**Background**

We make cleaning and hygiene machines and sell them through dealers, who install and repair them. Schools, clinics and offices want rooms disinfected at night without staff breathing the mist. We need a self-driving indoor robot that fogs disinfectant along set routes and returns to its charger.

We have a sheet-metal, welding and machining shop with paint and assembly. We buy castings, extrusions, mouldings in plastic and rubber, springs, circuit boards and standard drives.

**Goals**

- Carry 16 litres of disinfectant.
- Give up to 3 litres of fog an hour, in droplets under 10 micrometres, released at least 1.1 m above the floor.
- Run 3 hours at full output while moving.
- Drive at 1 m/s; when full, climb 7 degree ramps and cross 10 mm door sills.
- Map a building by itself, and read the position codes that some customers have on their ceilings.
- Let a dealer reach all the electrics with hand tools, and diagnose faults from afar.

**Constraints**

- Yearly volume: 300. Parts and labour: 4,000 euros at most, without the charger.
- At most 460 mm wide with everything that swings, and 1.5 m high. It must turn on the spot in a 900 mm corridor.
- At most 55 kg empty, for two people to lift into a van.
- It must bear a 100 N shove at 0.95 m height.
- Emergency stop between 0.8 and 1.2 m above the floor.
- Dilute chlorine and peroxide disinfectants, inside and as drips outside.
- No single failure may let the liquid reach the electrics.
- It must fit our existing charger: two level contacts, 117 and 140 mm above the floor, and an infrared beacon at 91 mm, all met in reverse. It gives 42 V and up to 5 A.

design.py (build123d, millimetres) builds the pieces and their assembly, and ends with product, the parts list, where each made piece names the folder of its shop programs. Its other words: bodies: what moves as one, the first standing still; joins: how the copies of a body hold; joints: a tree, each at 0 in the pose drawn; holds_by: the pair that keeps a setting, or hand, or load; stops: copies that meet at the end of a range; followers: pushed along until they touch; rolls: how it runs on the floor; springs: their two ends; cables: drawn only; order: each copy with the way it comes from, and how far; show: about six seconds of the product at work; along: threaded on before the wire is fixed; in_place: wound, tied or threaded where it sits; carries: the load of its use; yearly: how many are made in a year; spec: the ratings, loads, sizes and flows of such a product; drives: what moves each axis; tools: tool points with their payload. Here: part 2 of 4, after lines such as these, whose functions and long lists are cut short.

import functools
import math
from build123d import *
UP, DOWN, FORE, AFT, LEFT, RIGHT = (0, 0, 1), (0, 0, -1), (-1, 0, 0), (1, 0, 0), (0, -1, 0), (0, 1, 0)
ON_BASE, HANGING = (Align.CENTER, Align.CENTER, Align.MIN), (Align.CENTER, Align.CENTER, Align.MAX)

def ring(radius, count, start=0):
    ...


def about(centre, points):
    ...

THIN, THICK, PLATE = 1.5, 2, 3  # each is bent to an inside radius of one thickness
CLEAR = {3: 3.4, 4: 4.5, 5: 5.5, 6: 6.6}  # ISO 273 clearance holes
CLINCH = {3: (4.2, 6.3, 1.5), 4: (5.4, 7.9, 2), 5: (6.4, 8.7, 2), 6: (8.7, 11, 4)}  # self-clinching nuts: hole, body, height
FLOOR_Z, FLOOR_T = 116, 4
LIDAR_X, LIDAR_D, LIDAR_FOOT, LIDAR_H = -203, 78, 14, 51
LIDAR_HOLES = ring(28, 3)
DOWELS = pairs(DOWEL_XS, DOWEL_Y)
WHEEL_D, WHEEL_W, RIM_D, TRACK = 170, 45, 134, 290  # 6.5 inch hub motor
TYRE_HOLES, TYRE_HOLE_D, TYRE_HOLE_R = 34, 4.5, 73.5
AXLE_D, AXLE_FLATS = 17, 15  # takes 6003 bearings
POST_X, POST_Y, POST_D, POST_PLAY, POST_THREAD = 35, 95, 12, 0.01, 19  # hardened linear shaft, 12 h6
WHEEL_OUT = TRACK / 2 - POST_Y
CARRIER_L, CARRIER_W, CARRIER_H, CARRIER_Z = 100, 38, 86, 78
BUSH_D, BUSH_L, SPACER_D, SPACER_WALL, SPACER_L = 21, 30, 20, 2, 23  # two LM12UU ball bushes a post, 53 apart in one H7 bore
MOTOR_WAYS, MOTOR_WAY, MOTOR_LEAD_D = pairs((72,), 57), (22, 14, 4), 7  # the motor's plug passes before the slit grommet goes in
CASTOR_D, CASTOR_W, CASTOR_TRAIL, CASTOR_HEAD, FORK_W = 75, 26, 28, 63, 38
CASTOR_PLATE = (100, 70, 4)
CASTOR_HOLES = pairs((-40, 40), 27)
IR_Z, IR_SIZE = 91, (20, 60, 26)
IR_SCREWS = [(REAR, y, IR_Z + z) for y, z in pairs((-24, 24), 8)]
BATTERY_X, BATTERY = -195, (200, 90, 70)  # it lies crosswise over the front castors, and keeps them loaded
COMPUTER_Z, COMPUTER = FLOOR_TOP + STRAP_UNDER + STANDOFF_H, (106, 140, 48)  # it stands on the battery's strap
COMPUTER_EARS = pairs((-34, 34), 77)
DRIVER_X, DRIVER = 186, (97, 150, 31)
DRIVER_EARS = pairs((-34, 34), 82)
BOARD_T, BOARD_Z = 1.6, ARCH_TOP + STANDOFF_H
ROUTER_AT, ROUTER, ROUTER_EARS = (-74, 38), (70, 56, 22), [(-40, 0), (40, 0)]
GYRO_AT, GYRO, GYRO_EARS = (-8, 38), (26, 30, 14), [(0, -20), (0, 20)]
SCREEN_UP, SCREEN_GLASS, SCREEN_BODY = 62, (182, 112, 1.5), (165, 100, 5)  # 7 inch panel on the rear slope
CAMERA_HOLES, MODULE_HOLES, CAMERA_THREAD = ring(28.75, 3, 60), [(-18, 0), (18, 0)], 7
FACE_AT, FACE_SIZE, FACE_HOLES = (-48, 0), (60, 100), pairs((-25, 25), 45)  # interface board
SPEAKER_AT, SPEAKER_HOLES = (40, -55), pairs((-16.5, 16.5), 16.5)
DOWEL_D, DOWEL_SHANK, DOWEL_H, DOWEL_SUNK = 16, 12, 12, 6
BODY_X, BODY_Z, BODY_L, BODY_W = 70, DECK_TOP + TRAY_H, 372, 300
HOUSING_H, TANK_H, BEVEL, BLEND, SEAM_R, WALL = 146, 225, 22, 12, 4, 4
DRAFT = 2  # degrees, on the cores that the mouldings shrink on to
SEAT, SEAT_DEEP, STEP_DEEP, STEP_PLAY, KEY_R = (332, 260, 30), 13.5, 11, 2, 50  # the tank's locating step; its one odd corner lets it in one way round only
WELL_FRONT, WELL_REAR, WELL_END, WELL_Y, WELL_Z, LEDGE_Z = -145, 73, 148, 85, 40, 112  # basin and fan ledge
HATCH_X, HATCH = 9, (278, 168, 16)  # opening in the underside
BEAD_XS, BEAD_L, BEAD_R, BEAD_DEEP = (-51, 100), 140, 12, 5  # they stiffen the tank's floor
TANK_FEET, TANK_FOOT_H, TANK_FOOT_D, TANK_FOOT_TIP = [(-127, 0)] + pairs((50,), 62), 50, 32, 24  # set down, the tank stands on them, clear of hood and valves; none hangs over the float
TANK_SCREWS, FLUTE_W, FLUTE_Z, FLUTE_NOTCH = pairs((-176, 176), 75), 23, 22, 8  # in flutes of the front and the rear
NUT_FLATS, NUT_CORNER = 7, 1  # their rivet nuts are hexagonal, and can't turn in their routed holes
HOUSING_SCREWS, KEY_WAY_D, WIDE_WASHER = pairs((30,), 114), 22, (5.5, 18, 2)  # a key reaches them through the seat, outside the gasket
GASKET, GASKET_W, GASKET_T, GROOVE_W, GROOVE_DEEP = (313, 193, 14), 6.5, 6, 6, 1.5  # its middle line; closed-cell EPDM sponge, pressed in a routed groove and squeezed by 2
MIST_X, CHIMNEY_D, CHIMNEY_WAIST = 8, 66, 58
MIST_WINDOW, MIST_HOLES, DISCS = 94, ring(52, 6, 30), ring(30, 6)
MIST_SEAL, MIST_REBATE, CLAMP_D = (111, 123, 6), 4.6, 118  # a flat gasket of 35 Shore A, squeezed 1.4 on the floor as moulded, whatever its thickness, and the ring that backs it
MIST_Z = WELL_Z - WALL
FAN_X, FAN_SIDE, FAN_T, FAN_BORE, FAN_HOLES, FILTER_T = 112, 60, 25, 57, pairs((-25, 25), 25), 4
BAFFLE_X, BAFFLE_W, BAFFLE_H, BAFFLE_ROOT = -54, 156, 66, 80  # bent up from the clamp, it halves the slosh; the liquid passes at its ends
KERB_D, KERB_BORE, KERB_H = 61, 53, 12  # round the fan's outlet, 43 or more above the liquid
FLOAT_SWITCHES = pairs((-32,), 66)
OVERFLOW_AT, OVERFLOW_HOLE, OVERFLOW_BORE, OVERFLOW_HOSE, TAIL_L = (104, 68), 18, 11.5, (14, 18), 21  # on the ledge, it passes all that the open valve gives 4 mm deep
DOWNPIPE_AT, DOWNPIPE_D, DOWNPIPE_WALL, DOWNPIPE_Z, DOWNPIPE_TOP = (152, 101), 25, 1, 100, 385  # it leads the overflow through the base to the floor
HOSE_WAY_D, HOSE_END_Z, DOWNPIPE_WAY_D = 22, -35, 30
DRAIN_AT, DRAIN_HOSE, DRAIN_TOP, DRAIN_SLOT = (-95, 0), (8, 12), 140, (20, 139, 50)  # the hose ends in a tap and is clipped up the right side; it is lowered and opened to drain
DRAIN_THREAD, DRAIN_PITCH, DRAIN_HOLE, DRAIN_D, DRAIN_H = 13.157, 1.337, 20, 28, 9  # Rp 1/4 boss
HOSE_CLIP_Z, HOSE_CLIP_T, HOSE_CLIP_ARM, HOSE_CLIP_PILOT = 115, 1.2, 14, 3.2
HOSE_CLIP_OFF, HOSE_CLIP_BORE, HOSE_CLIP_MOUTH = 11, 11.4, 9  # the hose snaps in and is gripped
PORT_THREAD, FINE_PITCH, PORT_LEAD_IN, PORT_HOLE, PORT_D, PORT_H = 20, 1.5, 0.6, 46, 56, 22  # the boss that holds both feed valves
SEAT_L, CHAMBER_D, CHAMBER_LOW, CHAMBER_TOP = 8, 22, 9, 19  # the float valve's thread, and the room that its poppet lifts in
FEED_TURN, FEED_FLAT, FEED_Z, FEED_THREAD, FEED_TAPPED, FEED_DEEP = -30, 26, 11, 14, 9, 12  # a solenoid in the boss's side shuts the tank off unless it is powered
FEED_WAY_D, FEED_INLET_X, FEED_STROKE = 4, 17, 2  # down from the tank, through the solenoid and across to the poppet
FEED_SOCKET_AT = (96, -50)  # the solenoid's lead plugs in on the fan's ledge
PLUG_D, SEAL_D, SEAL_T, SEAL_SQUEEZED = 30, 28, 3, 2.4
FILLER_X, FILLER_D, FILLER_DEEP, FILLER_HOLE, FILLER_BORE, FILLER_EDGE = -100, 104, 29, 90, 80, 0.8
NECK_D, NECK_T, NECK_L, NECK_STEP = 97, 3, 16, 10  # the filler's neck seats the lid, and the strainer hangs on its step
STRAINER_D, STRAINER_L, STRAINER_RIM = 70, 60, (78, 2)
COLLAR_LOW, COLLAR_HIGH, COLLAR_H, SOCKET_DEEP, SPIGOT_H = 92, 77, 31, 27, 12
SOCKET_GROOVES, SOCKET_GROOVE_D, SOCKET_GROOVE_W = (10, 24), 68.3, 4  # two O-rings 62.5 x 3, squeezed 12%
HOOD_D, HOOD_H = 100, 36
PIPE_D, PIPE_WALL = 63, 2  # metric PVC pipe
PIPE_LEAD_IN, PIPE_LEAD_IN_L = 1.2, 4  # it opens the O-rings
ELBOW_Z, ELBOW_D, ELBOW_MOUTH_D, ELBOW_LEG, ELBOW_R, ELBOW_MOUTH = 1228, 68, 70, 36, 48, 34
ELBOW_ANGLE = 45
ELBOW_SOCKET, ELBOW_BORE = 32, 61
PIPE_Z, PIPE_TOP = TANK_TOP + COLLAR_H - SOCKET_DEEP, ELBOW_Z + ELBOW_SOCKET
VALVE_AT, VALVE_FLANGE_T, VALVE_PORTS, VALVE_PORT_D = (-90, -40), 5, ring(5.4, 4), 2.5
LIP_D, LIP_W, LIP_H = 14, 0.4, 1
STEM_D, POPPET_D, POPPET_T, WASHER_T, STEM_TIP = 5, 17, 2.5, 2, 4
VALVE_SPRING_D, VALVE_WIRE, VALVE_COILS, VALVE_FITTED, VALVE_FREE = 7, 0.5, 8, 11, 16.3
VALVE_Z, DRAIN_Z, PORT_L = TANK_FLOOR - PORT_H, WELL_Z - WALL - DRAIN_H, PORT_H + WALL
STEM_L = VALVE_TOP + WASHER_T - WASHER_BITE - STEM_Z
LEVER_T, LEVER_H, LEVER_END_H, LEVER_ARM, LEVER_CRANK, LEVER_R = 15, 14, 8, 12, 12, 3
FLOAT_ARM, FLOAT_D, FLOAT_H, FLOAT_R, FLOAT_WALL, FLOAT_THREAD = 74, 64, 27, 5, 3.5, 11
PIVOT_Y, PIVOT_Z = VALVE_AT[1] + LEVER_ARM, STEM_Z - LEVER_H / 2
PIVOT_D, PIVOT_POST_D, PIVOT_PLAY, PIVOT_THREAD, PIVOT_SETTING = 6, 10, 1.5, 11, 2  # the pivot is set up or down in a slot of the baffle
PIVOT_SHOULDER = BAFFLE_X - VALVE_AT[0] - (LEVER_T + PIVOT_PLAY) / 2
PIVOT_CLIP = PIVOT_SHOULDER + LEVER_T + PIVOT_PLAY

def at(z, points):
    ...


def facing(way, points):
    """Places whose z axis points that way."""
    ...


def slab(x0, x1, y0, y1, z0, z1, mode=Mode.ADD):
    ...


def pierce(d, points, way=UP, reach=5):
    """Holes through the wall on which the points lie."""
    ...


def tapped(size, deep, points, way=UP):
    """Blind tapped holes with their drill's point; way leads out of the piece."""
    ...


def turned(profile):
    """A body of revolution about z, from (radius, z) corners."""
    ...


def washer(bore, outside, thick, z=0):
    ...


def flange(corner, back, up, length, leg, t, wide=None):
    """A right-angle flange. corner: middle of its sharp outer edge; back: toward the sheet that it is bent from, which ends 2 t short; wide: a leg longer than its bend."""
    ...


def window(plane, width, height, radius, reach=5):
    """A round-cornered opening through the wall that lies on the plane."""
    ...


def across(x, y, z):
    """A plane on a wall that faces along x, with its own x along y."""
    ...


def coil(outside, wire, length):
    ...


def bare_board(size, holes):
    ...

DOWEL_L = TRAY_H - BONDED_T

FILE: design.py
DOWEL_FOOT = [(DOWEL_SHANK / 2 - 0.5, -DOWEL_L), (DOWEL_SHANK / 2, 0.5 - DOWEL_L), (DOWEL_SHANK / 2, 0), (DOWEL_D / 2, 0)]
DOWEL_NOSE = [(DOWEL_D / 2, DOWEL_H / 2), (DOWEL_D / 2 - 2, DOWEL_H)]
DOWEL_SINK_D = 9.5


def make_atomizer_dowel():
    with BuildPart() as dowel:
        add(turned([(0, -DOWEL_L)] + DOWEL_FOOT + DOWEL_NOSE + [(0, DOWEL_H)]))
        with Locations((0, 0, DOWEL_H)):
            CounterBoreHole(CLEAR[5] / 2, DOWEL_SINK_D / 2, DOWEL_SUNK)
    return dowel.part


def rounded(radius, inset):
    """An outside edge's radius as seen that far inside the moulding; the melt pools in what would be sharp."""
    return max(radius - inset, 1.5)


def level(body, z):
    """The edge loops at that height, from the outermost inward."""
    faces = [face for face in body.faces().filter_by(Axis.Z) if abs(face.center().Z - z) < 0.01]
    return sorted((wire for face in faces for wire in face.wires()), key=lambda wire: -wire.length)


def bevelled(high, inset, end):
    """Half of the atomizer's skin, bevelled at its top (end = -1) or bottom (0) and rounded at the seam."""
    with BuildPart() as half:
        with Locations((0, 0, inset)):
            Box(BODY_L - 2 * inset, BODY_W - 2 * inset, high - 2 * inset, align=ON_BASE)
        chamfer(half.edges().filter_by(Axis.Z) + half.edges().group_by(Axis.Z)[end], BEVEL - inset * (2 - math.sqrt(2)))
        fillet(half.edges() - half.edges().group_by(Axis.Z)[-1 - end], BLEND - inset)
        fillet(half.edges().group_by(Axis.Z)[-1 - end], rounded(SEAM_R, inset))
    return half.part


def drafted(high):
    return high * math.tan(math.radians(DRAFT))


def basin(inset):
    """The well that holds the liquid, with the fan's ledge behind it."""
    floor, ledge, top = WELL_Z - inset, LEDGE_Z - inset, HOUSING_H + 10
    front, rear, end, side = WELL_FRONT - inset, WELL_REAR + inset, WELL_END + inset, WELL_Y + inset
    brink, open_by = (rear + drafted(ledge - floor), ledge), drafted(top - floor)
    with BuildPart() as well:
        with BuildSketch(Plane.XZ) as section:
            Polygon((front - open_by, top), (front, floor), (rear, floor), brink, (end, ledge), (end + drafted(top - ledge), top), align=None)
            fillet(section.vertices().sort_by_distance(brink)[0], 6 - inset)
            fillet(section.vertices().group_by(Axis.Y)[0] + [section.vertices().sort_by_distance((end, ledge))[0]], 8 + inset)
        extrude(amount=BODY_W / 2, both=True)
        with BuildSketch(Plane.YZ):
            Polygon((-side - open_by, top), (-side, floor), (side, floor), (side + open_by, top), align=None)
        extrude(amount=BODY_L / 2, both=True, mode=Mode.INTERSECT)
        flanks = [face for face in well.faces() if abs(face.normal_at().Y) > 0.9]
        fillet([edge for flank in flanks for edge in flank.edges() if edge.center().Z < top - 1], 7 + inset)
    return well.part


def seat_outline(grown):
    """The plan of the tank's seat, grown by so much all round; the odd corner is the front left."""
    with BuildSketch() as outline:
        Rectangle(SEAT[0] + 2 * grown, SEAT[1] + 2 * grown)
        odd, *others = outline.vertices().sort_by_distance((-BODY_L, -BODY_W))
        fillet(others, SEAT[2] + grown)
        fillet(outline.vertices().sort_by_distance(odd)[0], KEY_R + grown)
    return outline.sketch


@functools.cache
def housing_body(inset):
    top, ledge = HOUSING_H - inset, HOUSING_H - SEAT_DEEP - inset
    with BuildPart() as body:
        add(bevelled(HOUSING_H, inset, 0))
        extrude(Plane.XY.offset(top) * seat_outline(inset + drafted(SEAT_DEEP)), SEAT_DEEP, dir=DOWN, taper=DRAFT, mode=Mode.SUBTRACT)
        fillet(level(body, ledge)[0].edges(), 3 + inset)
        fillet(level(body, top)[1].edges(), rounded(SEAM_R, inset))
        add(basin(inset), mode=Mode.SUBTRACT)
        fillet(level(body, ledge)[1].edges(), rounded(SEAM_R, inset))
    return body.part


def gasket_band(wide):
    length, width, radius = GASKET
    with BuildSketch() as band:
        RectangleRounded(length + wide, width + wide, radius + wide / 2)
        RectangleRounded(length - wide, width - wide, radius - wide / 2, mode=Mode.SUBTRACT)
    return band.sketch


def nut_hexagon():
    with BuildSketch() as hexagon:
        RegularPolygon(NUT_FLATS / 2, 6, major_radius=False, rotation=30)
        fillet(hexagon.vertices(), NUT_CORNER)
    return hexagon.sketch


SEAT_Z, HOSE_WAY = HOUSING_H - SEAT_DEEP, about((-BODY_X, 0), [DOWNPIPE_AT])[0]
HOSE_CLIP_SCREW = (DRAIN_AT[0] + HOSE_CLIP_ARM, BODY_W / 2, HOSE_CLIP_Z)
# Each row: diameter, places, and the way that the drill goes in
HOUSING_HOLES = [(DOWEL_D + 1, at(0, about((-BODY_X, 0), DOWELS)), UP), (CLEAR[5] + 1, at(0, HOUSING_SCREWS), UP), (HOSE_WAY_D, at(0, [HOSE_WAY]), UP),
                 (CLEAR[4], at(WELL_Z, about((MIST_X, 0), MIST_HOLES)) + at(LEDGE_Z, about((FAN_X, 0), FAN_HOLES)), DOWN),
                 (10.2, at(WELL_Z, FLOAT_SWITCHES) + at(LEDGE_Z, [FEED_SOCKET_AT]), DOWN), (DRAIN_HOLE, at(WELL_Z, [DRAIN_AT]), DOWN), (OVERFLOW_HOLE, at(LEDGE_Z, [OVERFLOW_AT]), DOWN),
                 (KEY_WAY_D, at(SEAT_Z, HOUSING_SCREWS), DOWN), (HOSE_CLIP_PILOT, [HOSE_CLIP_SCREW], LEFT)]


def make_atomizer_housing():
    slot_w, slot_y, slot_h = DRAIN_SLOT
    with BuildPart() as housing:
        add(housing_body(0))
        add(housing_body(WALL), mode=Mode.SUBTRACT)
        window(Plane((HATCH_X, 0, 0)), *HATCH)
        pierce(MIST_WINDOW, [(MIST_X, 0, WELL_Z)])
        pierce(FAN_BORE, [(FAN_X, 0, LEDGE_Z)])
        extrude([Pos(point) * nut_hexagon().face() for point in at(HOUSING_H, TANK_SCREWS)], WALL + 1, dir=DOWN, mode=Mode.SUBTRACT)
        extrude(Plane.XY.offset(SEAT_Z) * gasket_band(GROOVE_W), GROOVE_DEEP, dir=DOWN, mode=Mode.SUBTRACT)
        with BuildSketch():  # the drain hose leaves here
            with Locations((DRAIN_AT[0], BODY_W / 2)):
                SlotCenterToCenter(BODY_W - 2 * slot_y, slot_w, rotation=90)
        extrude(amount=slot_h, mode=Mode.SUBTRACT)
        for d, points, way in HOUSING_HOLES:
            pierce(d, points, way)
    return housing.part


def flute_plan(z, wide):
    """It is open toward +x, and a tank screw is on its z axis."""
    with BuildSketch(Plane((FLUTE_W, 0, z))) as outline:
        SlotCenterToCenter(2 * FLUTE_W, wide)
    return outline.sketch


def flute(inset):
    """A way for a key down the tank's side to a ledge."""
    with BuildPart() as way:
        extrude(flute_plan(TANK_H, FLUTE_W + drafted(TANK_H - FLUTE_Z) + 2 * inset), TANK_H - FLUTE_Z + inset, dir=DOWN, taper=DRAFT / 2)
        fillet(way.edges().group_by(Axis.Z)[0], 1.5 + inset)
    return way.part


CHIMNEY_MIDDLE = (TANK_H - STEP_DEEP) / 2
FLUTES = [Location((x, y, 0), (0, 0, 0 if x > 0 else 180)) for x, y in TANK_SCREWS]


@functools.cache
def tank_body(inset):
    top, floor, recess, sole = TANK_H - inset, inset - STEP_DEEP, TANK_H - FILLER_DEEP - inset, inset - STEP_DEEP - TANK_FOOT_H
    mouth, waist = CHIMNEY_D / 2 + inset, CHIMNEY_WAIST / 2 + inset
    with BuildPart() as body:
        add(bevelled(TANK_H, inset, -1))
        extrude(Plane.XY.offset(inset) * seat_outline(-STEP_PLAY - inset), STEP_DEEP, dir=DOWN, taper=DRAFT)
        fillet(level(body, inset)[1].edges(), 3 + inset)
        fillet(level(body, floor)[0].edges(), rounded(SEAM_R, inset))
        with Locations((FILLER_X, 0, recess)):
            Cone(FILLER_D / 2 + inset, FILLER_D / 2 + inset + drafted(FILLER_DEEP), FILLER_DEEP, align=ON_BASE, mode=Mode.SUBTRACT)
        with Locations((MIST_X, 0, 0)):  # each half of the mould forms a cone of the chimney
            add(turned([(0, floor), (mouth, floor), (waist, CHIMNEY_MIDDLE), (mouth, top), (0, top)]), mode=Mode.SUBTRACT)
        fillet(level(body, recess)[0].edges(), 3 + inset)
        fillet([edge for z in (floor, top) for loop in level(body, z)[1:] for edge in loop.edges()], 6 - inset)
        with Locations(*at(sole, TANK_FEET)):
            Cone(TANK_FOOT_TIP / 2 - inset, TANK_FOOT_D / 2 - inset, TANK_FOOT_H, align=ON_BASE)
        fillet(body.edges(Select.LAST).group_by(Axis.Z)[-1], 3 + inset)
        fillet([edge for loop in level(body, sole) for edge in loop.edges()], 6 - inset)
        add([place * flute(inset) for place in FLUTES], mode=Mode.SUBTRACT)
        fillet(body.edges(Select.NEW), rounded(SEAM_R, inset))
        extrude([place * flute_plan(0, FLUTE_NOTCH + 2 * inset).face() for place in FLUTES], FLUTE_Z, dir=UP, mode=Mode.SUBTRACT)
        if inset:
            fillet(body.edges(Select.NEW), rounded(0, inset))
        else:
            for place in FLUTES:  # the notch flares round the head of the screw's nut
                extrude(place * flute_plan(0, FLUTE_NOTCH + 4), 2, dir=UP, taper=45, mode=Mode.SUBTRACT)
        with Locations(*[Plane((x, 0, BEAD_DEEP - BEAD_R - STEP_DEEP), x_dir=DOWN, z_dir=RIGHT).location for x in BEAD_XS]):
            Cylinder(BEAD_R + inset, BEAD_L, mode=Mode.SUBTRACT)
            with Locations((0, 0, -BEAD_L / 2), (0, 0, BEAD_L / 2)):
                Sphere(BEAD_R + inset, mode=Mode.SUBTRACT)
    return body.part


def make_tank():
    with BuildPart() as tank:
        add(tank_body(0))
        add(tank_body(WALL), mode=Mode.SUBTRACT)
        pierce(FILLER_HOLE, [(FILLER_X, 0, TANK_H - FILLER_DEEP)])
        pierce(PORT_HOLE, at(-STEP_DEEP, [VALVE_AT]))
    return tank.part


def make_tank_gasket():
    with BuildPart() as gasket:
        extrude(gasket_band(GASKET_W), GASKET_T, dir=UP)
    return gasket.part


def make_mist_seal():
    with BuildPart() as seal:
        add(washer(*MIST_SEAL))
    return seal.part


def make_mist_clamp():
    """The ring that backs the mist module's seal, with the baffle that carries the float's pivot."""
    corner = BAFFLE_X - MIST_X
    with BuildPart() as clamp:
        with BuildSketch():
            Circle(CLAMP_D / 2)
            with Locations((corner + 2 * THIN, 0)):
                Rectangle(CLAMP_D / 2, BAFFLE_ROOT, align=(Align.MIN, Align.CENTER))
            Circle(MIST_WINDOW / 2, mode=Mode.SUBTRACT)
        extrude(amount=THIN)
        add(flange((corner, 0, 0), AFT, UP, BAFFLE_ROOT, BAFFLE_H, THIN, BAFFLE_W))
        with BuildSketch(across(corner, PIVOT_Y, PIVOT_Z - WELL_Z)):
            SlotCenterToCenter(2 * PIVOT_SETTING, CLEAR[4], rotation=90)
        extrude(amount=THIN, mode=Mode.SUBTRACT)
        pierce(CLEAR[4], at(0, MIST_HOLES))
    return clamp.part


def spigot(hole, shoulder, z):
    """The end of a fitting that is spin welded in a hole of the wall, from its tip to the rim of its shoulder at height z."""
    return [(hole / 2 - 0.6, z + WALL), (hole / 2 - 0.1, z + WALL - 0.5), (hole / 2 - 0.1, z), (shoulder / 2, z)]


KERB_OUTLINE = spigot(FAN_BORE, KERB_D, KERB_H) + [(KERB_D / 2, 0)]


def make_fan_kerb():
    """z = 0 is its rim; it is welded on the ledge the other way up."""
    with BuildPart() as kerb:
        add(turned([(KERB_BORE / 2, KERB_H + WALL)] + KERB_OUTLINE + [(KERB_BORE / 2, 0)]))
    return kerb.part


def barb(bore, long):
    """A hose's tail, from its tip at z = 0 up to its shoulder."""
    return [(bore / 2 - 0.4, 0), (bore / 2 + 0.5, 4), (bore / 2, 6), (bore / 2, long)]


TAIL_COLLAR, TAIL_COLLAR_T, TAIL_MOUTH = OVERFLOW_HOLE + 6, 3, 15
TAIL_TOP = spigot(OVERFLOW_HOLE, TAIL_COLLAR, TAIL_L)
TAIL_BARB = barb(OVERFLOW_HOSE[0], TAIL_L - TAIL_COLLAR_T) + [(TAIL_COLLAR / 2, TAIL_L - TAIL_COLLAR_T)]


def make_overflow_tail():
    with BuildPart() as tail:
        add(turned([(0, 0)] + TAIL_BARB + TAIL_TOP[::-1] + [(0, TAIL_L + WALL)]))
        with Locations((0, 0, TAIL_L + WALL)):
            CounterSinkHole(OVERFLOW_BORE / 2, TAIL_MOUTH / 2, TAIL_L + WALL, 90)
    return tail.part


DRAIN_OUTLINE = spigot(DRAIN_HOLE, DRAIN_D, DRAIN_H) + [(DRAIN_D / 2, 0)]


def make_drain_boss():
    with BuildPart() as boss:
        add(turned([(DRAIN_THREAD / 2, DRAIN_H + WALL)] + DRAIN_OUTLINE + [(DRAIN_THREAD / 2 + PORT_LEAD_IN, 0), (DRAIN_THREAD / 2, PORT_LEAD_IN)]))
    return boss.part


PORT_OUTLINE = spigot(PORT_HOLE, PORT_D, PORT_H) + [(PORT_D / 2, 0)]


def make_port_boss():
    """Its shoulder is spin welded under the wall, and stopped at its angle; z = 0 is the face that the float valve seals on, and the solenoid's is toward +x."""
    mouth, port = [(PORT_THREAD / 2 + PORT_LEAD_IN, 0), (PORT_THREAD / 2, PORT_LEAD_IN)], [(FEED_FLAT, 0, FEED_Z)]
    chamber = [(PORT_THREAD / 2, CHAMBER_LOW), (CHAMBER_D / 2, CHAMBER_LOW), (CHAMBER_D / 2, CHAMBER_TOP), (0, CHAMBER_TOP)]
    with BuildPart() as boss:
        add(turned([(0, PORT_L)] + PORT_OUTLINE + mouth + chamber))
        slab(FEED_FLAT, PORT_D, -PORT_D / 2, PORT_D / 2, 0, PORT_L, Mode.SUBTRACT)
        for d, deep in ((FEED_THREAD, FEED_TAPPED), (FEED_THREAD - FINE_PITCH, FEED_DEEP), (FEED_WAY_D, FEED_FLAT)):
            pierce(d, port, AFT, deep)
        pierce(FEED_WAY_D, [(FEED_INLET_X, 0, PORT_L)], reach=PORT_L - FEED_Z)
    return boss.part


SPIGOT_R, MIST_BORE = CHIMNEY_D / 2 - 0.7, PIPE_D - 3 * PIPE_WALL
COLLAR_SPIGOT = [(SPIGOT_R - 1, -SPIGOT_H), (SPIGOT_R, 1 - SPIGOT_H), (SPIGOT_R, 0), (COLLAR_LOW / 2, 0)]
COLLAR_CONE = [(COLLAR_LOW / 2, 1), (COLLAR_HIGH / 2, COLLAR_H)]
SOCKET_R = PIPE_D / 2 + 0.2
COLLAR_SOCKET = [(SOCKET_R + 1, COLLAR_H), (SOCKET_R, COLLAR_H - 2), (SOCKET_R, COLLAR_H - SOCKET_DEEP), (MIST_BORE / 2, COLLAR_H - SOCKET_DEEP)]


def make_pipe_collar():
    with BuildPart() as collar:
        add(turned([(MIST_BORE / 2, -SPIGOT_H)] + COLLAR_SPIGOT + COLLAR_CONE + COLLAR_SOCKET))
        pierce(SOCKET_GROOVE_D, [(0, 0, z) for z in SOCKET_GROOVES], reach=SOCKET_GROOVE_W / 2)
    return collar.part


HOOD_OUTSIDE = [(SPIGOT_R - 1, SPIGOT_H), (SPIGOT_R, SPIGOT_H - 1), (SPIGOT_R, 0), (HOOD_D / 2, 0), (HOOD_D / 2, -HOOD_H)]
HOOD_INSIDE = [(HOOD_D / 2 - WALL, -HOOD_H), (HOOD_D / 2 - WALL, -12), (MIST_BORE / 2, -WALL), (MIST_BORE / 2, SPIGOT_H)]


def make_mist_guide():
    """The fan's air must pass under this hood, across the discs, to reach the chimney."""
    with BuildPart() as hood:
        add(turned(HOOD_OUTSIDE + HOOD_INSIDE))
    return hood.part


PIPE_NOSE = [(PIPE_D / 2 - PIPE_LEAD_IN, 0), (PIPE_D / 2, PIPE_LEAD_IN_L)]


def make_mist_pipe():
    bore, long = PIPE_D / 2 - PIPE_WALL, PIPE_TOP - PIPE_Z
    with BuildPart() as pipe:
        add(turned([(bore, 0)] + PIPE_NOSE + [(PIPE_D / 2, long), (bore, long)]))
    return pipe.part


NECK_R, NECK_THROAT = FILLER_HOLE / 2 - 0.1, STRAINER_D / 2 + 1
NECK_OUTSIDE = [(NECK_R - 1, -NECK_L), (NECK_R, 1 - NECK_L), (NECK_R, 0), (NECK_D / 2, 0), (NECK_D / 2, NECK_T)]
NECK_BORE = [(FILLER_BORE / 2 + FILLER_EDGE, NECK_T), (FILLER_BORE / 2, NECK_T - FILLER_EDGE), (FILLER_BORE / 2, -NECK_STEP), (NECK_THROAT, -NECK_STEP)]


def make_filler_neck():
    """z = 0 is spin welded on the floor of the tank's recess."""
    with BuildPart() as neck:
        add(turned([(NECK_THROAT, -NECK_L)] + NECK_OUTSIDE + NECK_BORE))
    return neck.part


LID_H, LID_R, LID_GROOVE, LID_VENT = FILLER_DEEP - NECK_T, FILLER_BORE / 2 - 0.4, FILLER_BORE - 5.3, 2  # the groove takes an O-ring 74 x 3, squeezed 12%
LID_T, KNOB_D, KNOB_T, KNOB_NECK = 4, 44, 6, 20  # two fingers hook under the knob
LID_PLUG = [(LID_R - 1, -9), (LID_R, -7), (LID_R, -WALL), (LID_GROOVE / 2, -WALL), (LID_GROOVE / 2, 0), (FILLER_D / 2 - 4, 0)]
LID_RIM = [(FILLER_D / 2 - 4, LID_T - 1), (FILLER_D / 2 - 5, LID_T)]
LID_NECK = [(KNOB_NECK / 2, LID_T), (KNOB_NECK / 2, LID_H - KNOB_T), (KNOB_D / 2, LID_H - KNOB_T)]
LID_KNOB = [(KNOB_D / 2, LID_H - 2), (KNOB_D / 2 - 2, LID_H)]


def make_filler_lid():
    with BuildPart() as lid:
        add(turned([(LID_VENT / 2, -9)] + LID_PLUG + LID_RIM + LID_NECK + LID_KNOB + [(LID_VENT / 2, LID_H)]))
    return lid.part


def plug_outline(flange_t):
    """A plug for a port boss, from its nose down to its knurled flange; z = 0 is the face that it seals on, through a rubber washer."""
    crest, root, face = PORT_THREAD / 2, PORT_THREAD / 2 - 1.2, -SEAL_SQUEEZED
    return [(root, SEAT_L), (crest, SEAT_L - 1.2), (crest, 0), (root, 0), (root, face), (PLUG_D / 2, face), (PLUG_D / 2, face - flange_t)]

VALVE_LIP, VALVE_OUTLINE, VALVE_GUIDE = (LIP_D / 2 + LIP_W, SEAT_L + LIP_H), plug_outline(VALVE_FLANGE_T), STEM_D + 0.3


def make_valve_seat():
    low, top = VALVE_OUTLINE[-1][1], VALVE_LIP[1]
    with BuildPart() as seat:
        add(turned([(VALVE_GUIDE / 2, top), VALVE_LIP] + VALVE_OUTLINE + [(VALVE_GUIDE / 2, low)]))
        pierce(LIP_D, [(0, 0, top)], reach=LIP_H)
        pierce(VALVE_PORT_D, at(0, VALVE_PORTS), reach=top)
    return seat.part


CLIP_GROOVE, CLIP_T = 3.2, 0.6  # DIN 6799 3.2
STEM_OUTLINE = [(1, 0), (STEM_D / 2, 1.5), (STEM_D / 2, STEM_L), (POPPET_D / 2, STEM_L), (POPPET_D / 2, STEM_L + POPPET_T)]


def make_valve_stem():
    with BuildPart() as stem:
        add(turned([(0, 0)] + STEM_OUTLINE + [(0, STEM_L + POPPET_T)]))
        add(washer(CLIP_GROOVE, 2 * STEM_D, CLIP_T + 0.05, STEM_TIP - CLIP_T), mode=Mode.SUBTRACT)
    return stem.part


def make_valve_washer():
    with BuildPart() as seal:
        add(washer(STEM_D - 0.4, POPPET_D, WASHER_T))
    return seal.part


def make_valve_spring():
    return coil(VALVE_SPRING_D, VALVE_WIRE, VALVE_FITTED)


LEVER_BORE = PIVOT_D + 0.2


def lever_outline():
    """Tail, hub and cranked arm, about the pivot."""
    top, tail, hub, end = LEVER_H / 2, -LEVER_ARM - 7, 20, FLOAT_ARM + 9
    over, under = top + LEVER_CRANK, top + LEVER_CRANK - LEVER_END_H
    with BuildSketch() as outline:
        Polygon((tail, top), (tail, -top), (hub, -top), (hub + top + under, under), (end, under), (end, over), (hub + LEVER_CRANK, over), (hub, top), align=None)
        fillet(outline.vertices(), LEVER_R)
    return outline.sketch


FLOAT_SCREW = (FLOAT_ARM, LEVER_H / 2 + LEVER_CRANK, LEVER_T / 2)


def make_float_lever():
    with BuildPart() as lever:
        extrude(lever_outline(), LEVER_T, dir=UP)
        pierce(LEVER_BORE, [(0, 0, 0)], reach=LEVER_T)
        pierce(CLEAR[5], [FLOAT_SCREW], RIGHT, LEVER_H)
    return lever.part


PIVOT_GROOVE, PIVOT_CLIP_T, PIVOT_L = 5, 0.7, PIVOT_CLIP + 3  # DIN 6799 5
PIVOT_OUTLINE = [(PIVOT_D / 2 - 0.5, PIVOT_L), (PIVOT_D / 2, PIVOT_L - 0.5), (PIVOT_D / 2, PIVOT_SHOULDER), (PIVOT_POST_D / 2, PIVOT_SHOULDER), (PIVOT_POST_D / 2, 0)]


def make_lever_pivot():
    """z = 0 bears on the baffle."""
    with BuildPart() as post:
        add(turned([(0, PIVOT_L)] + PIVOT_OUTLINE + [(0, 0)]))
        add(washer(PIVOT_GROOVE, 2 * PIVOT_D, PIVOT_CLIP_T + 0.05, PIVOT_CLIP), mode=Mode.SUBTRACT)
        tapped(4, PIVOT_THREAD, [(0, 0, 0)], DOWN)
    return post.part


# Bought units, to their main sizes
# The hub motor's own z is its axis, pointing outward from the middle of the tyre

HUB_HALF, HUB_BORE, HUB_TEETH, HUB_MAGNETS, HUB_GAP_R = WHEEL_W / 2, 124, 27, 30, 56
BEARING_D, BEARING_W, BEARING_ZS = 35, 10, (-22, 6)  # 6003-2RS
STACK_Z, STACK_L, YOKE_R = -9, 20, 40


def make_hub_axle():
    end, shoulder = -WHEEL_OUT - CARRIER_W / 2, -WHEEL_OUT + CARRIER_W / 2
    low, high, radius = BEARING_ZS[0] + BEARING_W, BEARING_ZS[1], AXLE_D / 2
    with BuildPart() as axle:
        add(turned([(4, end), (radius - 0.8, end), (radius, end + 0.8), (radius, low), (11, low), (11, high), (radius, high), (radius, high + BEARING_W), (0, high + BEARING_W), (0, -4), (4, -4)]))
        for side in (-1, 1):
            slab(-AXLE_D, AXLE_D, side * AXLE_FLATS / 2, side * AXLE_D, end, shoulder, Mode.SUBTRACT)
        pierce(6, [(8, 0, -8)], AFT)  # the leads leave the hollow axle here
    return axle.part


def make_hub_stator():
    with BuildPart() as stator:
        with BuildSketch(Plane.XY.offset(STACK_Z)):
            Circle(HUB_GAP_R - 0.7)
            Circle(HUB_GAP_R - 3, mode=Mode.SUBTRACT)
            with PolarLocations(HUB_GAP_R - 2, HUB_TEETH, 180 / HUB_TEETH):
                Rectangle(6, 2.5, mode=Mode.SUBTRACT)
            with PolarLocations(YOKE_R + 6.5, HUB_TEETH):
                Rectangle(15, 4.5)
            Circle(YOKE_R)
            Circle(YOKE_R - 6, mode=Mode.SUBTRACT)
        extrude(amount=STACK_L)
        add(washer(22, 2 * YOKE_R - 10, 4, -1))
    return stator.part


def make_hub_windings():
    with BuildPart() as windings:
        with Locations((0, 0, STACK_Z + STACK_L / 2)):
            with PolarLocations(YOKE_R + 6.5, HUB_TEETH):
                Box(11, 8.6, STACK_L + 7)
                Box(11, 4.5, STACK_L, mode=Mode.SUBTRACT)
        add(washer(2 * YOKE_R - 2, 2 * YOKE_R + 6, 2, STACK_Z - 3))  # the phases' links
    return windings.part


def make_hub_sensor_board():
    with BuildPart() as board:
        add(washer(26, 64, BOARD_T, -1 - BOARD_T))
        with Locations(*at(-1 - BOARD_T, ring(28, 9)[:3])):
            Box(4, 4, 3, align=HANGING)  # Hall sensors
        with Locations((-19, 0, -1 - BOARD_T)):
            Box(6, 6, 1.5, align=HANGING)  # magnetic encoder
    return board.part


def make_hub_rotor():
    rim, seat, face = RIM_D / 2, BEARING_D / 2, HUB_HALF - 2.5
    low, high = BEARING_ZS[1], BEARING_ZS[1] + BEARING_W
    with BuildPart() as rotor:
        add(turned([(0, high + 1), (15, high + 1), (15, high), (seat, high), (seat, low), (22, low), (22, high + 1), (HUB_BORE / 2, high + 1), (HUB_BORE / 2, 4.5 - HUB_HALF),
                    (rim, 4.5 - HUB_HALF), (rim, HUB_HALF), (rim - 3.5, HUB_HALF), (rim - 5, face), (24, face), (22, HUB_HALF), (0, HUB_HALF)]))
        with BuildSketch(Plane.XY.offset(face)):
            with PolarLocations(0, 5, 6):
                Polygon((20, -3), (rim - 3, -9), (rim - 3, 9), (20, 3), align=None)
        extrude(amount=1.5)
    return rotor.part


def make_hub_magnets():
    with BuildPart() as magnets:
        with BuildSketch(Plane.XY.offset(STACK_Z - 1)):
            Circle(HUB_BORE / 2)
            Circle(HUB_GAP_R, mode=Mode.SUBTRACT)
            with PolarLocations(HUB_GAP_R + 1, HUB_MAGNETS):
                Rectangle(4, 1.5, mode=Mode.SUBTRACT)
        extrude(amount=STACK_L + 2)
    return magnets.part


def make_hub_cover():
    low, face = BEARING_ZS[0], 4.5 - HUB_HALF
    with BuildPart() as cover:
        add(turned([(BEARING_D / 2, low), (RIM_D / 2, low), (RIM_D / 2, face), (HUB_BORE / 2, face), (HUB_BORE / 2, face + 2), (HUB_BORE / 2 - 3, face + 2), (HUB_BORE / 2 - 3, face),
                    (22, face), (22, low + BEARING_W), (BEARING_D / 2, low + BEARING_W)]))
        with Locations(*at(low, ring(RIM_D / 2 - 3, 6))):
            Cylinder(2.75, 1.6, align=HANGING)  # heads of its screws
    return cover.part


def make_hub_inner_ring():
    return washer(AXLE_D, 22.8, BEARING_W)


def make_hub_outer_ring():
    return washer(23.2, BEARING_D, BEARING_W)


def make_tyre():
    with BuildPart() as tyre:
        add(washer(RIM_D, WHEEL_D, WHEEL_W, -HUB_HALF))
        fillet(tyre.edges().filter_by(GeomType.CIRCLE).group_by(SortBy.RADIUS)[-1], 7)
        pierce(TYRE_HOLE_D, at(0, ring(TYRE_HOLE_R, TYRE_HOLES)), reach=WHEEL_W)
    return tyre.part


def make_post_bush():
    with BuildPart() as bush:
        add(washer(POST_D + 0.04, BUSH_D - 0.02, BUSH_L))
        chamfer(bush.edges().filter_by(GeomType.CIRCLE).group_by(SortBy.RADIUS)[-1], 0.4)
        for z in (3.5, BUSH_L - 4.8):  # grooves for retaining rings
            add(washer(BUSH_D - 1, BUSH_D, 1.3, z), mode=Mode.SUBTRACT)
        pierce(17.4, [(0, 0, 0), (0, 0, BUSH_L)], reach=0.6)  # the end seals lie a little inside
    return bush.part


def panel_grommet(hole, bore, outside, flange_t, pierced):
    """z = 0 is the top of a 2 mm panel; a skin closes it round what passes."""
    top, under, low = flange_t, -THICK, -THICK - flange_t
    with BuildPart() as grommet:
        add(turned([(pierced / 2, top), (outside / 2, top), (outside / 2, 0), (hole / 2, 0), (hole / 2, under), (outside / 2, under), (outside / 2, low), (bore / 2, low), (bore / 2, top - 1), (pierced / 2, top - 1)]))
        fillet(grommet.edges().filter_by(GeomType.CIRCLE).group_by(SortBy.RADIUS)[-1], 0.4 * flange_t)
    return grommet.part


CASTOR_AXLE = (CASTOR_TRAIL, 0, CASTOR_D / 2 - FLOOR_Z)


def make_castor_plate():
    with BuildPart() as plate:
        with BuildSketch():
            RectangleRounded(*CASTOR_PLATE[:2], 8)
        extrude(amount=-CASTOR_PLATE[2])
        add(turned([(0, 0), (0, -16), (22, -16), (22, -12), (14, -12), (14, -7), (22, -7), (22, 0)]))  # inner races of the swivel
        with Locations(*facing(DOWN, at(-CASTOR_PLATE[2], CASTOR_HOLES))):
            CounterSinkHole(CLEAR[6] / 2, 6.72, CASTOR_PLATE[2], 90)
    return plate.part


def make_castor_fork():
    head, top, (x, _, z) = CASTOR_HEAD / 2, -CASTOR_PLATE[2] - 0.4, CASTOR_AXLE
    with BuildPart() as fork:
        with Locations((0, 0, top)):
            Cylinder(head, 16, align=HANGING)
        with Locations((0, 0, top - 16)):
            Cone(FORK_W / 2 - 1, head, 13, align=HANGING)
        with BuildSketch(Plane.XZ) as cheek:
            Polygon((6 - head, -17), (6 - head, -27), (x - 12, z - 6), (x + 21, z - 6), (x + 21, -17), align=None)
            fillet(cheek.vertices().group_by(Axis.Y)[0], 6)
        extrude(amount=FORK_W / 2, both=True)
        with Locations(*facing(RIGHT, [CASTOR_AXLE])):
            Cylinder(CASTOR_D / 2 + 2, CASTOR_W + 1, mode=Mode.SUBTRACT)
            Cylinder(4, FORK_W)
            Cylinder(7, FORK_W + 3)
            Cylinder(7, CASTOR_W + 1, mode=Mode.SUBTRACT)
            Cylinder(4, FORK_W)  # riveted axle
        add(turned([(0, 0), (0, -16.2), (22.1, -16.2), (22.1, -11.9), (14.1, -11.9), (14.1, -7.1), (22.1, -7.1), (22.1, 0)]), mode=Mode.SUBTRACT)
    return fork.part


def make_castor_wheel():
    with BuildPart() as wheel:
        add(washer(8.1, CASTOR_D, CASTOR_W, -CASTOR_W / 2))
        fillet(wheel.edges().filter_by(GeomType.CIRCLE).group_by(SortBy.RADIUS)[-1], 4)
        for z in (CASTOR_W / 2 - 2, -CASTOR_W / 2):
            add(washer(24, CASTOR_D - 18, 2, z), mode=Mode.SUBTRACT)
    return wheel.part


def make_lidar_base():
    with BuildPart() as base:
        Cylinder(LIDAR_D / 2, LIDAR_FOOT, align=ON_BASE)
        Cylinder(10, LIDAR_FOOT + 14, align=ON_BASE)  # spindle
        tapped(3, 6, at(0, LIDAR_HOLES), DOWN)
        Box(12, 8, 5, align=ON_BASE, mode=Mode.SUBTRACT)  # sunk socket
    return base.part


def make_lidar_head():
    with BuildPart() as head:
        add(turned([(0, LIDAR_H), (0, LIDAR_FOOT + 14.1), (10.05, LIDAR_FOOT + 14.1), (10.05, LIDAR_FOOT + 0.3), (LIDAR_D / 2, LIDAR_FOOT + 0.3), (LIDAR_D / 2, LIDAR_H - 1), (LIDAR_D / 2 - 1, LIDAR_H)]))
        pierce(12, [(-LIDAR_D / 2, y, 32) for y in (-9, 9)], AFT)  # sender and receiver
    return head.part


def cased(size, ears, hole):
    """An electronic unit in its case, with flat ears for its screws."""
    reach = [max(size[k], 2 * max(abs(ear[k]) for ear in ears) + 10) for k in (0, 1)]
    with BuildPart() as unit:
        with BuildSketch():
            RectangleRounded(size[0], size[1], 3)
        extrude(amount=size[2])
        with BuildSketch():
            RectangleRounded(*reach, 3)
        extrude(amount=2)
        pierce(hole, at(0, ears))
    return unit.part


COMPUTER_PORTS = {"usb": (20, -1), "lidar": (-20, -1), "supply": (20, 1), "network": (0, 1), "camera": (-20, 1), "aerial": (0, -1)}
PORT_UP = 26


def make_computer():
    with BuildPart() as computer:
        add(cased(COMPUTER, COMPUTER_EARS, CLEAR[4]))
        with Locations((0, 0, COMPUTER[2])):
            with GridLocations(9, 0, 11, 1):
                Box(5, COMPUTER[1], 16, mode=Mode.SUBTRACT)  # cooling fins
        with Locations(*[(x, side * COMPUTER[1] / 2, PORT_UP) for x, side in COMPUTER_PORTS.values()]):
            Box(14, 8, 9)  # plugs in their sockets
    return computer.part


DRIVER_PORTS = {"supply": (-8, 22), "bus": (-8, -30), "left": (-36, MOTOR_WAYS[0][1]), "right": (-36, MOTOR_WAYS[1][1])}


def make_motor_driver():
    with BuildPart() as driver:
        add(cased(DRIVER, DRIVER_EARS, CLEAR[4]))
        with Locations(*at(DRIVER[2], DRIVER_PORTS.values())):
            Box(10, 18, 12)  # plug-in terminal blocks
    return driver.part


ROUTER_PORTS = {"supply": (20, -10), "computer": (-20, 12), "head": (0, -12), "aerial": (20, 12)}


def make_router():
    with BuildPart() as router:
        add(cased(ROUTER, ROUTER_EARS, CLEAR[3]))
        with Locations(*at(ROUTER[2], ROUTER_PORTS.values())):
            Box(12, 9, 4)  # plugs in their sockets
    return router.part


def make_gyroscope():
    with BuildPart() as gyroscope:
        add(cased(GYRO, GYRO_EARS, CLEAR[3]))
        with Locations((0, 0, GYRO[2])):
            Box(12, 6, 4)  # plug in its socket
    return gyroscope.part


def make_battery():
    with BuildPart() as battery:
        Box(*BATTERY, align=ON_BASE)
        fillet(battery.edges().filter_by(Axis.Z), 4)
    return battery.part


def make_infrared_unit():
    with BuildPart() as unit:
        slab(-IR_SIZE[0], 0, -IR_SIZE[1] / 2, IR_SIZE[1] / 2, -IR_SIZE[2] / 2, IR_SIZE[2] / 2)
        with BuildSketch(across(0, 0, 0)):
            RectangleRounded(31, 13, 3)  # filter window
        extrude(amount=THIN)
        tapped(3, 6, [(0, y, z - IR_Z) for _, y, z in IR_SCREWS], AFT)
    return unit.part


def make_ring_terminal():
    with BuildPart() as terminal:
        add(washer(4.3, 8.5, 0.8))
        slab(3, 9, -2, 2, 0, 0.8)
        with Locations(*facing(AFT, [(13, 0, 2.4)])):
            Cylinder(2.4, 10)
    return terminal.part


def panel_part(head_d, head_h, barrel_d, barrel_l, tail_d, tail_l):
    """A round panel switch or socket; z = 0 is the face that its head bears on."""
    return turned([(0, head_h), (head_d / 2 - 0.8, head_h), (head_d / 2, head_h - 0.8), (head_d / 2, 0), (barrel_d / 2, 0), (barrel_d / 2, -barrel_l), (tail_d / 2, -barrel_l),
                   (tail_d / 2, -barrel_l - tail_l), (0, -barrel_l - tail_l)])


def make_charging_socket():
    with BuildPart() as socket:
        add(panel_part(13.8, 2, 12, 14, 8, 4.5))
        add(washer(2.5, 6.3, 10, -8), mode=Mode.SUBTRACT)
    return socket.part


SOCKET_TAIL, PLUG_TOP = 19, 50.5


def make_atomizer_socket():
    """z = 0 seals on the panel."""
    return turned([(0, -SOCKET_TAIL), (3, -SOCKET_TAIL), (3, -15), (8, -15), (8, 0), (10, 0), (10, 4), (6, 4), (6, -5), (0, -5)])


def make_atomizer_plug():
    return turned([(0, -4.5), (6, -4.5), (6, 4), (10, 4), (10, 9.5), (9.5, 9.5), (9.5, PLUG_TOP - 10), (8.7, PLUG_TOP - 10), (8.7, PLUG_TOP), (0, PLUG_TOP)])


def aerial(size):
    with BuildPart() as board:
        with BuildSketch():
            RectangleRounded(*size[:2], 2)
        extrude(amount=size[2])
    return board.part


def make_stop_body():
    with BuildPart() as body:
        add(panel_part(29.5, 11, 22, 13, 20, 6))
        with Locations((0, 0, 11)):
            Cylinder(9.1, 12, mode=Mode.SUBTRACT)
    return body.part


def make_stop_contacts():
    """Two normally closed blocks on a coupling, which clips onto the body's tail."""
    with BuildPart() as contacts:
        slab(-15, 15, -15, 15, -21, -13)
        fillet(contacts.edges().filter_by(Axis.Z), 2)
        pierce(20, [(0, 0, -13)], reach=6)
        for side in (-1, 1):
            slab(side * 0.2, side * 10, -19, 19, -47, -21)
    return contacts.part


def make_stop_head():
    with BuildPart() as head:
        add(turned([(0, 10), (9, 10), (9, 20), (20, 20), (20, 39), (0, 39)]))
        fillet(head.edges().group_by(Axis.Z)[-1].filter_by(GeomType.CIRCLE), 9)
    return head.part


def make_display():
    with BuildPart() as display:
        with BuildSketch():
            RectangleRounded(*SCREEN_GLASS[:2], 4)
        extrude(amount=SCREEN_GLASS[2])
        Box(*SCREEN_BODY, align=HANGING)
    return display.part


def make_interface_board():
    with BuildPart() as board:
        add(bare_board(FACE_SIZE, FACE_HOLES))
        with Locations((0, 0, BOARD_T)):
            Box(24, 24, 6, align=ON_BASE)  # processor under its heat sink
            with Locations((20, 24), (20, -24), (0, 36), (0, -36)):
                Box(12, 14, 7, align=ON_BASE)  # sockets
    return board.part


def make_speaker():
    """z = 0 is the front of its flange; the sound leaves toward -z."""
    with BuildPart() as speaker:
        with BuildSketch():
            RectangleRounded(40, 40, 3)
        extrude(amount=1.5)
        add(turned([(0, 0), (18, 0), (18, 1.5), (13, 9), (15, 9), (15, 19), (0, 19)]))
        add(turned([(0, 0), (16.5, 0), (6, 6), (0, 4)]), mode=Mode.SUBTRACT)
        pierce(3.2, at(0, SPEAKER_HOLES))
    return speaker.part


def make_camera():
    with BuildPart() as camera:
        add(turned([(0, 0), (22, 0), (22, 11), (16, 11), (16, 26), (7, 26), (7, 38), (9, 38), (9, 46), (6, 46), (0, 44)]))
        tapped(3, CAMERA_THREAD, at(0, MODULE_HOLES), DOWN)
    return camera.part


def make_mist_module():
    """z = 0 bears on the underside of the basin, and sets the gasket's squeeze; the drivers are potted in the finned body."""
    top = WELL_Z - MIST_Z
    with BuildPart() as module:
        add(turned([(0, top), (MIST_WINDOW / 2 - 1, top), (MIST_WINDOW / 2 - 1, 0), (62, 0), (62, -10), (48, -10), (48, -28), (0, -28)]))
        with Locations((0, 0, -28)):
            with GridLocations(0, 10, 1, 8):
                Box(100, 6, 20, mode=Mode.SUBTRACT)
        add(washer(MIST_SEAL[0], 2 * MIST_SEAL[1], MIST_REBATE, -MIST_REBATE), mode=Mode.SUBTRACT)
        with Locations(*at(top, DISCS)):
            add(washer(20, 26, 2))  # retaining rings
        tapped(4, 6.5, at(0, MIST_HOLES))
    return module.part


def o_ring(bore, cord):
    with BuildPart() as seal:
        Torus((bore + cord) / 2, cord / 2)
    return seal.part


def float_switch(high):
    """z = 0 seats on the basin's floor; the reed contact is in the stem."""
    return turned([(0, -14), (5, -14), (5, 0), (9, 0), (9, 4), (4, 4), (4, high - 20), (11, high - 20), (11, high - 5), (4, high - 5), (4, high - 2), (6, high - 2), (6, high), (0, high)])


def make_fan_frame():
    """The outlet face, with its struts, is z = 0."""
    with BuildPart() as frame:
        with BuildSketch():
            RectangleRounded(FAN_SIDE, FAN_SIDE, 4)
            Circle(FAN_BORE / 2, mode=Mode.SUBTRACT)
        extrude(amount=FAN_T)
        with BuildSketch():
            Circle(15.5)
            with PolarLocations(FAN_BORE / 4 + 0.5, 3):
                Rectangle(FAN_BORE / 2, 3.8)
        extrude(amount=3)
        Cylinder(4, 16, align=ON_BASE)  # bearing tube
        pierce(4.3, at(0, FAN_HOLES), reach=FAN_T)
    return frame.part


def make_fan_rotor():
    with BuildPart() as rotor:
        add(turned([(4.05, 3.4), (15.5, 3.4), (15.5, FAN_T - 1), (0, FAN_T - 1), (0, 16.1), (4.05, 16.1)]))
        with PolarLocations(20.5, 7):
            with Locations(Location((0, 0, 13.7), (50, 0, 0))):
                Box(12, 17, 1.2)
    return rotor.part


def make_fan_filter():
    """The filter's frame; its open-cell mat is left undrawn."""
    with BuildPart() as guard:
        with BuildSketch():
            RectangleRounded(FAN_SIDE, FAN_SIDE, 4)
            Circle(FAN_BORE / 2, mode=Mode.SUBTRACT)
            with GridLocations(8, 0, 7, 1):
                Rectangle(1.5, FAN_SIDE - 1)
        extrude(amount=FILTER_T)
        pierce(4.3, at(0, FAN_HOLES))
    return guard.part


def make_float():
    """z = 0 is its top, with a threaded insert in a blind boss."""
    with BuildPart() as body:
        Cylinder(FLOAT_D / 2, FLOAT_H, align=HANGING)
        fillet(body.edges().filter_by(GeomType.CIRCLE), FLOAT_R)
        add(washer(12, FLOAT_D - 2 * FLOAT_WALL, FLOAT_H - 2 * FLOAT_WALL, FLOAT_WALL - FLOAT_H), mode=Mode.SUBTRACT)
        tapped(5, FLOAT_THREAD, [(0, 0, 0)])
    return body.part


COIL_D, COIL_L, PLUNGER_D, PLUNGER_L, ORIFICE_D = 19, 30, 7, 25, 3
FEED_SEAT = 1 - FEED_DEEP


def make_feed_solenoid():
    """z = 0 seals on the boss's flat, and the nose on the floor of its port; the liquid enters round the nose and leaves along the axis."""
    nose, crest, thread_l = FEED_THREAD / 2 - 2, FEED_THREAD / 2, FEED_TAPPED - 1.5 * FINE_PITCH
    inside = [(0, FEED_SEAT + PLUNGER_L + FEED_STROKE), (PLUNGER_D / 2, FEED_SEAT + PLUNGER_L + FEED_STROKE), (PLUNGER_D / 2, FEED_SEAT), (ORIFICE_D / 2, FEED_SEAT), (ORIFICE_D / 2, -FEED_DEEP)]
    with BuildPart() as valve:
        add(turned(inside + [(nose, -FEED_DEEP), (nose, -thread_l), (crest, -thread_l), (crest, 0), (COIL_D / 2, 0), (COIL_D / 2, COIL_L - 1), (COIL_D / 2 - 1, COIL_L), (0, COIL_L)]))
        for way in (AFT, RIGHT):
            pierce(ORIFICE_D, [(0, 0, FEED_INLET_X - FEED_FLAT)], way, nose + 1)
    return valve.part


def make_feed_plunger():
    tip, core = ORIFICE_D / 2 + 0.5, PLUNGER_D / 2 - 0.05
    return turned([(0, 0), (tip, 0), (tip, 4), (core, 5), (core, PLUNGER_L), (0, PLUNGER_L)])


FEED_TAIL, FEED_ARM, FEED_ARM_Z = 15, 22, 12


def make_feed_socket():
    """z = 0 seals on the ledge."""
    return turned([(0, -FEED_TAIL), (2, -FEED_TAIL), (2, -11), (5, -11), (5, 0), (7, 0), (7, 2), (4, 2), (4, -5), (0, -5)])


def make_feed_plug():
    with BuildPart() as plug:
        add(turned([(0, -4.5), (4, -4.5), (4, 2), (5, 2), (5, FEED_ARM_Z + 5), (0, FEED_ARM_Z + 5)]))
        with Locations(*facing(AFT, [(0, 0, FEED_ARM_Z)])):
            Cylinder(4, FEED_ARM, align=ON_BASE)
    return plug.part


def make_filler_strainer():
    """The basket's frame, which hangs by its rim on z = 0; its mesh is left undrawn."""
    with BuildPart() as basket:
        add(washer(STRAINER_D - 3, STRAINER_D, STRAINER_L, -STRAINER_L))
        add(washer(STRAINER_D - 3, *STRAINER_RIM))
        with Locations((0, 0, -STRAINER_L)):
            Cylinder(STRAINER_D / 2, 1.5, align=ON_BASE)
            with Locations((0, 0, 5)):
                with PolarLocations(STRAINER_D / 2, 8):
                    Box(10, 20, STRAINER_L - 15, align=ON_BASE, mode=Mode.SUBTRACT)
    return basket.part


ELBOW_END = Location((-ELBOW_R, 0, ELBOW_LEG), (0, -ELBOW_ANGLE, 0)) * Pos(ELBOW_R, 0, 0)


def make_outlet_elbow():
    """The lower socket is cemented on the pipe, and the upper one is the mouth."""
    socket = PIPE_D + 0.2
    with BuildPart() as elbow:
        add(washer(ELBOW_BORE, ELBOW_D, ELBOW_LEG))
        with BuildSketch(Plane.XY.offset(ELBOW_LEG)):
            Circle(ELBOW_D / 2)
            Circle(ELBOW_BORE / 2, mode=Mode.SUBTRACT)
        revolve(axis=Axis((-ELBOW_R, 0, ELBOW_LEG), LEFT), revolution_arc=ELBOW_ANGLE)
        add(ELBOW_END * washer(ELBOW_BORE, ELBOW_MOUTH_D, ELBOW_MOUTH))
        with Locations(Location(), ELBOW_END * Pos(0, 0, ELBOW_MOUTH)):
            Cylinder(socket / 2, 2 * ELBOW_SOCKET, mode=Mode.SUBTRACT)
    return elbow.part


DRAIN_ELBOW_Z, DRAIN_ELBOW_SIDE, DRAIN_AXIS, DRAIN_TAIL_L = DRAIN_Z - 2, 14, 8.4, 18
DRAIN_HOSE_Z, DRAIN_HOSE_Y = DRAIN_ELBOW_Z - DRAIN_AXIS, BODY_W / 2 + HOSE_CLIP_OFF


def make_drain_elbow():
    """Its taper thread stands on z = 0, and is sealed where the tail points to the right."""
    with BuildPart() as elbow:
        Box(DRAIN_ELBOW_SIDE, DRAIN_ELBOW_SIDE, DRAIN_AXIS + DRAIN_ELBOW_SIDE / 2, align=HANGING)
        chamfer(elbow.edges().filter_by(Axis.Z), 1.4)
        Cylinder(DRAIN_THREAD / 2, 11, align=ON_BASE)
        with Locations(*facing(LEFT, [(0, DRAIN_ELBOW_SIDE / 2 + DRAIN_TAIL_L, -DRAIN_AXIS)])):
            add(turned([(0, 0)] + barb(DRAIN_HOSE[0], DRAIN_TAIL_L) + [(0, DRAIN_TAIL_L)]))
            Cylinder(3, DRAIN_TAIL_L + DRAIN_ELBOW_SIDE / 2 + 2, align=ON_BASE, mode=Mode.SUBTRACT)
        with Locations((0, 0, -DRAIN_AXIS - 3.5)):
            Cylinder(3.5, 30, align=ON_BASE, mode=Mode.SUBTRACT)
    return elbow.part


def hose(size, corners, radius):
    """It runs in the xz plane from the origin, and starts along x or z."""
    with BuildPart() as tube:
        with BuildLine(Plane.XZ) as path:
            FilletPolyline((0, 0), *corners, radius=radius)
        with BuildSketch(Plane((0, 0, 0), z_dir=(corners[0][0], 0, corners[0][1]))):
            Circle(size[1] / 2)
            Circle(size[0] / 2, mode=Mode.SUBTRACT)
        sweep(path=path.line)
    return tube.part


def make_drain_hose():
    out = DRAIN_HOSE_Y - DRAIN_AT[1] - DRAIN_ELBOW_SIDE / 2
    return hose(DRAIN_HOSE, [(out, 0), (out, DRAIN_TOP - DRAIN_HOSE_Z)], 3 * DRAIN_HOSE[1])


TAP_D, TAP_L, TAP_BORE, TAP_PLUG_D, TAP_NECK, TAP_TAIL_L = 17, 22, 5.5, 10, 11, 16


def make_drain_tap():
    """z = 0 is the shoulder of the tail that stands in the hose; the handle is toward +y."""
    tail, middle = barb(DRAIN_HOSE[0], TAP_TAIL_L), (0, 0, TAP_L / 2)
    with BuildPart() as tap:
        add(turned([(TAP_BORE / 2, -TAP_TAIL_L)] + [(r, z - TAP_TAIL_L) for r, z in tail] + [(TAP_D / 2, 0), (TAP_D / 2, TAP_L)]
                   + [(r, TAP_L + TAP_TAIL_L - z) for r, z in tail[::-1]] + [(TAP_BORE / 2, TAP_L + TAP_TAIL_L)]))
        with Locations(*facing(RIGHT, [middle])):
            with Locations((0, 0, TAP_BORE / 2 + 1)):
                Cylinder(TAP_PLUG_D / 2 + 2, TAP_NECK - TAP_BORE / 2 - 1, align=ON_BASE)
            with Locations((0, 0, TAP_NECK)):
                Cylinder(TAP_PLUG_D / 2, TAP_NECK + TAP_PLUG_D / 2, align=HANGING, mode=Mode.SUBTRACT)
    return tap.part


def make_drain_tap_handle():
    with BuildPart() as handle:
        with Locations(*facing(RIGHT, [(0, -TAP_PLUG_D / 2, 0)])):
            Cylinder(TAP_PLUG_D / 2 - 0.01, TAP_NECK + TAP_PLUG_D / 2 + 1, align=ON_BASE)
        with BuildSketch(Plane.XZ.offset(-TAP_NECK - 0.2)):
            SlotOverall(30, TAP_PLUG_D + 1)
        extrude(amount=-5)
        pierce(TAP_BORE, [(0, 0, 0)], AFT, TAP_PLUG_D)
    return handle.part


OVERFLOW_Z, OVERFLOW_STEP = LEDGE_Z - WALL - TAIL_L, Vector(HOSE_WAY) - Vector(OVERFLOW_AT)
OVERFLOW_HOSE_Z = OVERFLOW_Z + TAIL_L - TAIL_COLLAR_T


def make_overflow_hose():
    """An S from the tail over into the downpipe."""
    aside = OVERFLOW_STEP.length
    return hose(OVERFLOW_HOSE, [(0, -40), (aside, -88), (aside, HOSE_END_Z - OVERFLOW_HOSE_Z)], 3 * OVERFLOW_HOSE[1])


def ear_clamp(d):
    with BuildPart() as clamp:
        add(washer(d - 0.4, d + 0.8, 7))
        slab(d / 2 + 0.1, d / 2 + 3, -3, 3, 0, 7)
    return clamp.part


def make_hose_clip():
    """A snap clip: its foot lies on z = 0, and the hose runs along y."""
    radius = HOSE_CLIP_BORE / 2
    with BuildPart() as clip:
        slab(-3, HOSE_CLIP_ARM + 5, -5, 5, 0, 2 * HOSE_CLIP_T)
        slab(-3, 3, -5, 5, 0, HOSE_CLIP_OFF)
        with Locations(*facing(RIGHT, [(0, 0, HOSE_CLIP_OFF)])):
            Cylinder(radius + HOSE_CLIP_T, 10)
            Cylinder(radius, 10, mode=Mode.SUBTRACT)
        slab(-HOSE_CLIP_MOUTH / 2, HOSE_CLIP_MOUTH / 2, -5, 5, HOSE_CLIP_OFF, 2 * HOSE_CLIP_OFF, Mode.SUBTRACT)
        pierce(4.4, [(HOSE_CLIP_ARM, 0, 0)])
    return clip.part


# Standard fasteners: a screw's head bears on z = 0, nuts stand on it

def screw(size, length, head):
    r = size / 2
    shank = [(0, -length), (0.8 * r, -length), (r, 0.24 * r - length)]
    with BuildPart() as bolt:
        add(turned(shank + {"button": [(r, 0), (1.9 * r, 0), (1.9 * r, 0.17 * r), (1.6 * r, 0.6 * r), (0.8 * r, 1.1 * r), (0, 1.1 * r)],
                            "cap": [(r, 0), (1.68 * r, 0), (1.68 * r, 1.8 * r), (1.5 * r, size), (0, size)],
                            "pan": [(r, 0), (1.87 * r, 0), (1.87 * r, 0.7 * r), (1.1 * r, 1.6 * r), (0, 1.6 * r)],
                            "sunk": [(r, -1.24 * r), (2.24 * r, 0), (0, 0)]}[head]))
        with BuildSketch(Plane.XY.offset(bolt.part.bounding_box().max.Z)):
            if head == "pan":
                Rectangle(size, 0.25 * size)
                Rectangle(0.25 * size, size)
            else:
                RegularPolygon(0.8 * r if head == "cap" else 0.62 * r, 6, major_radius=False)
        extrude(amount=-0.7 * r, mode=Mode.SUBTRACT)
    return bolt.part


def hex_nut(size, flats, high, insert=0):
    with BuildPart() as nut:
        with BuildSketch():
            RegularPolygon(flats / 2, 6, major_radius=False)
        extrude(amount=high)
        Cylinder(flats / 2 - 0.25, high + insert, align=ON_BASE)
        pierce(size, [(0, 0, 0)], reach=high + insert)
    return nut.part


def clinch_nut(size):
    hole, body, high = CLINCH[size]
    return turned([(size / 2, -0.9), (hole / 2, -0.9), (hole / 2, 0), (body / 2, 0), (body / 2, high), (size / 2, high)])


def rod(d, length):
    return turned([(0, 0), (d / 2, 0), (d / 2, length), (0, length)])


def rivet_nut():
    """M5, with a hexagonal shank; the fold behind the wall is left undrawn"""
    with BuildPart() as nut:
        Cylinder(5, 1, align=ON_BASE)
        extrude(nut_hexagon(), 14.5, dir=DOWN)
        pierce(5, [(0, 0, 0)], reach=14.5)
        pierce(5.6, [(0, 0, 0)], reach=9)
    return nut.part
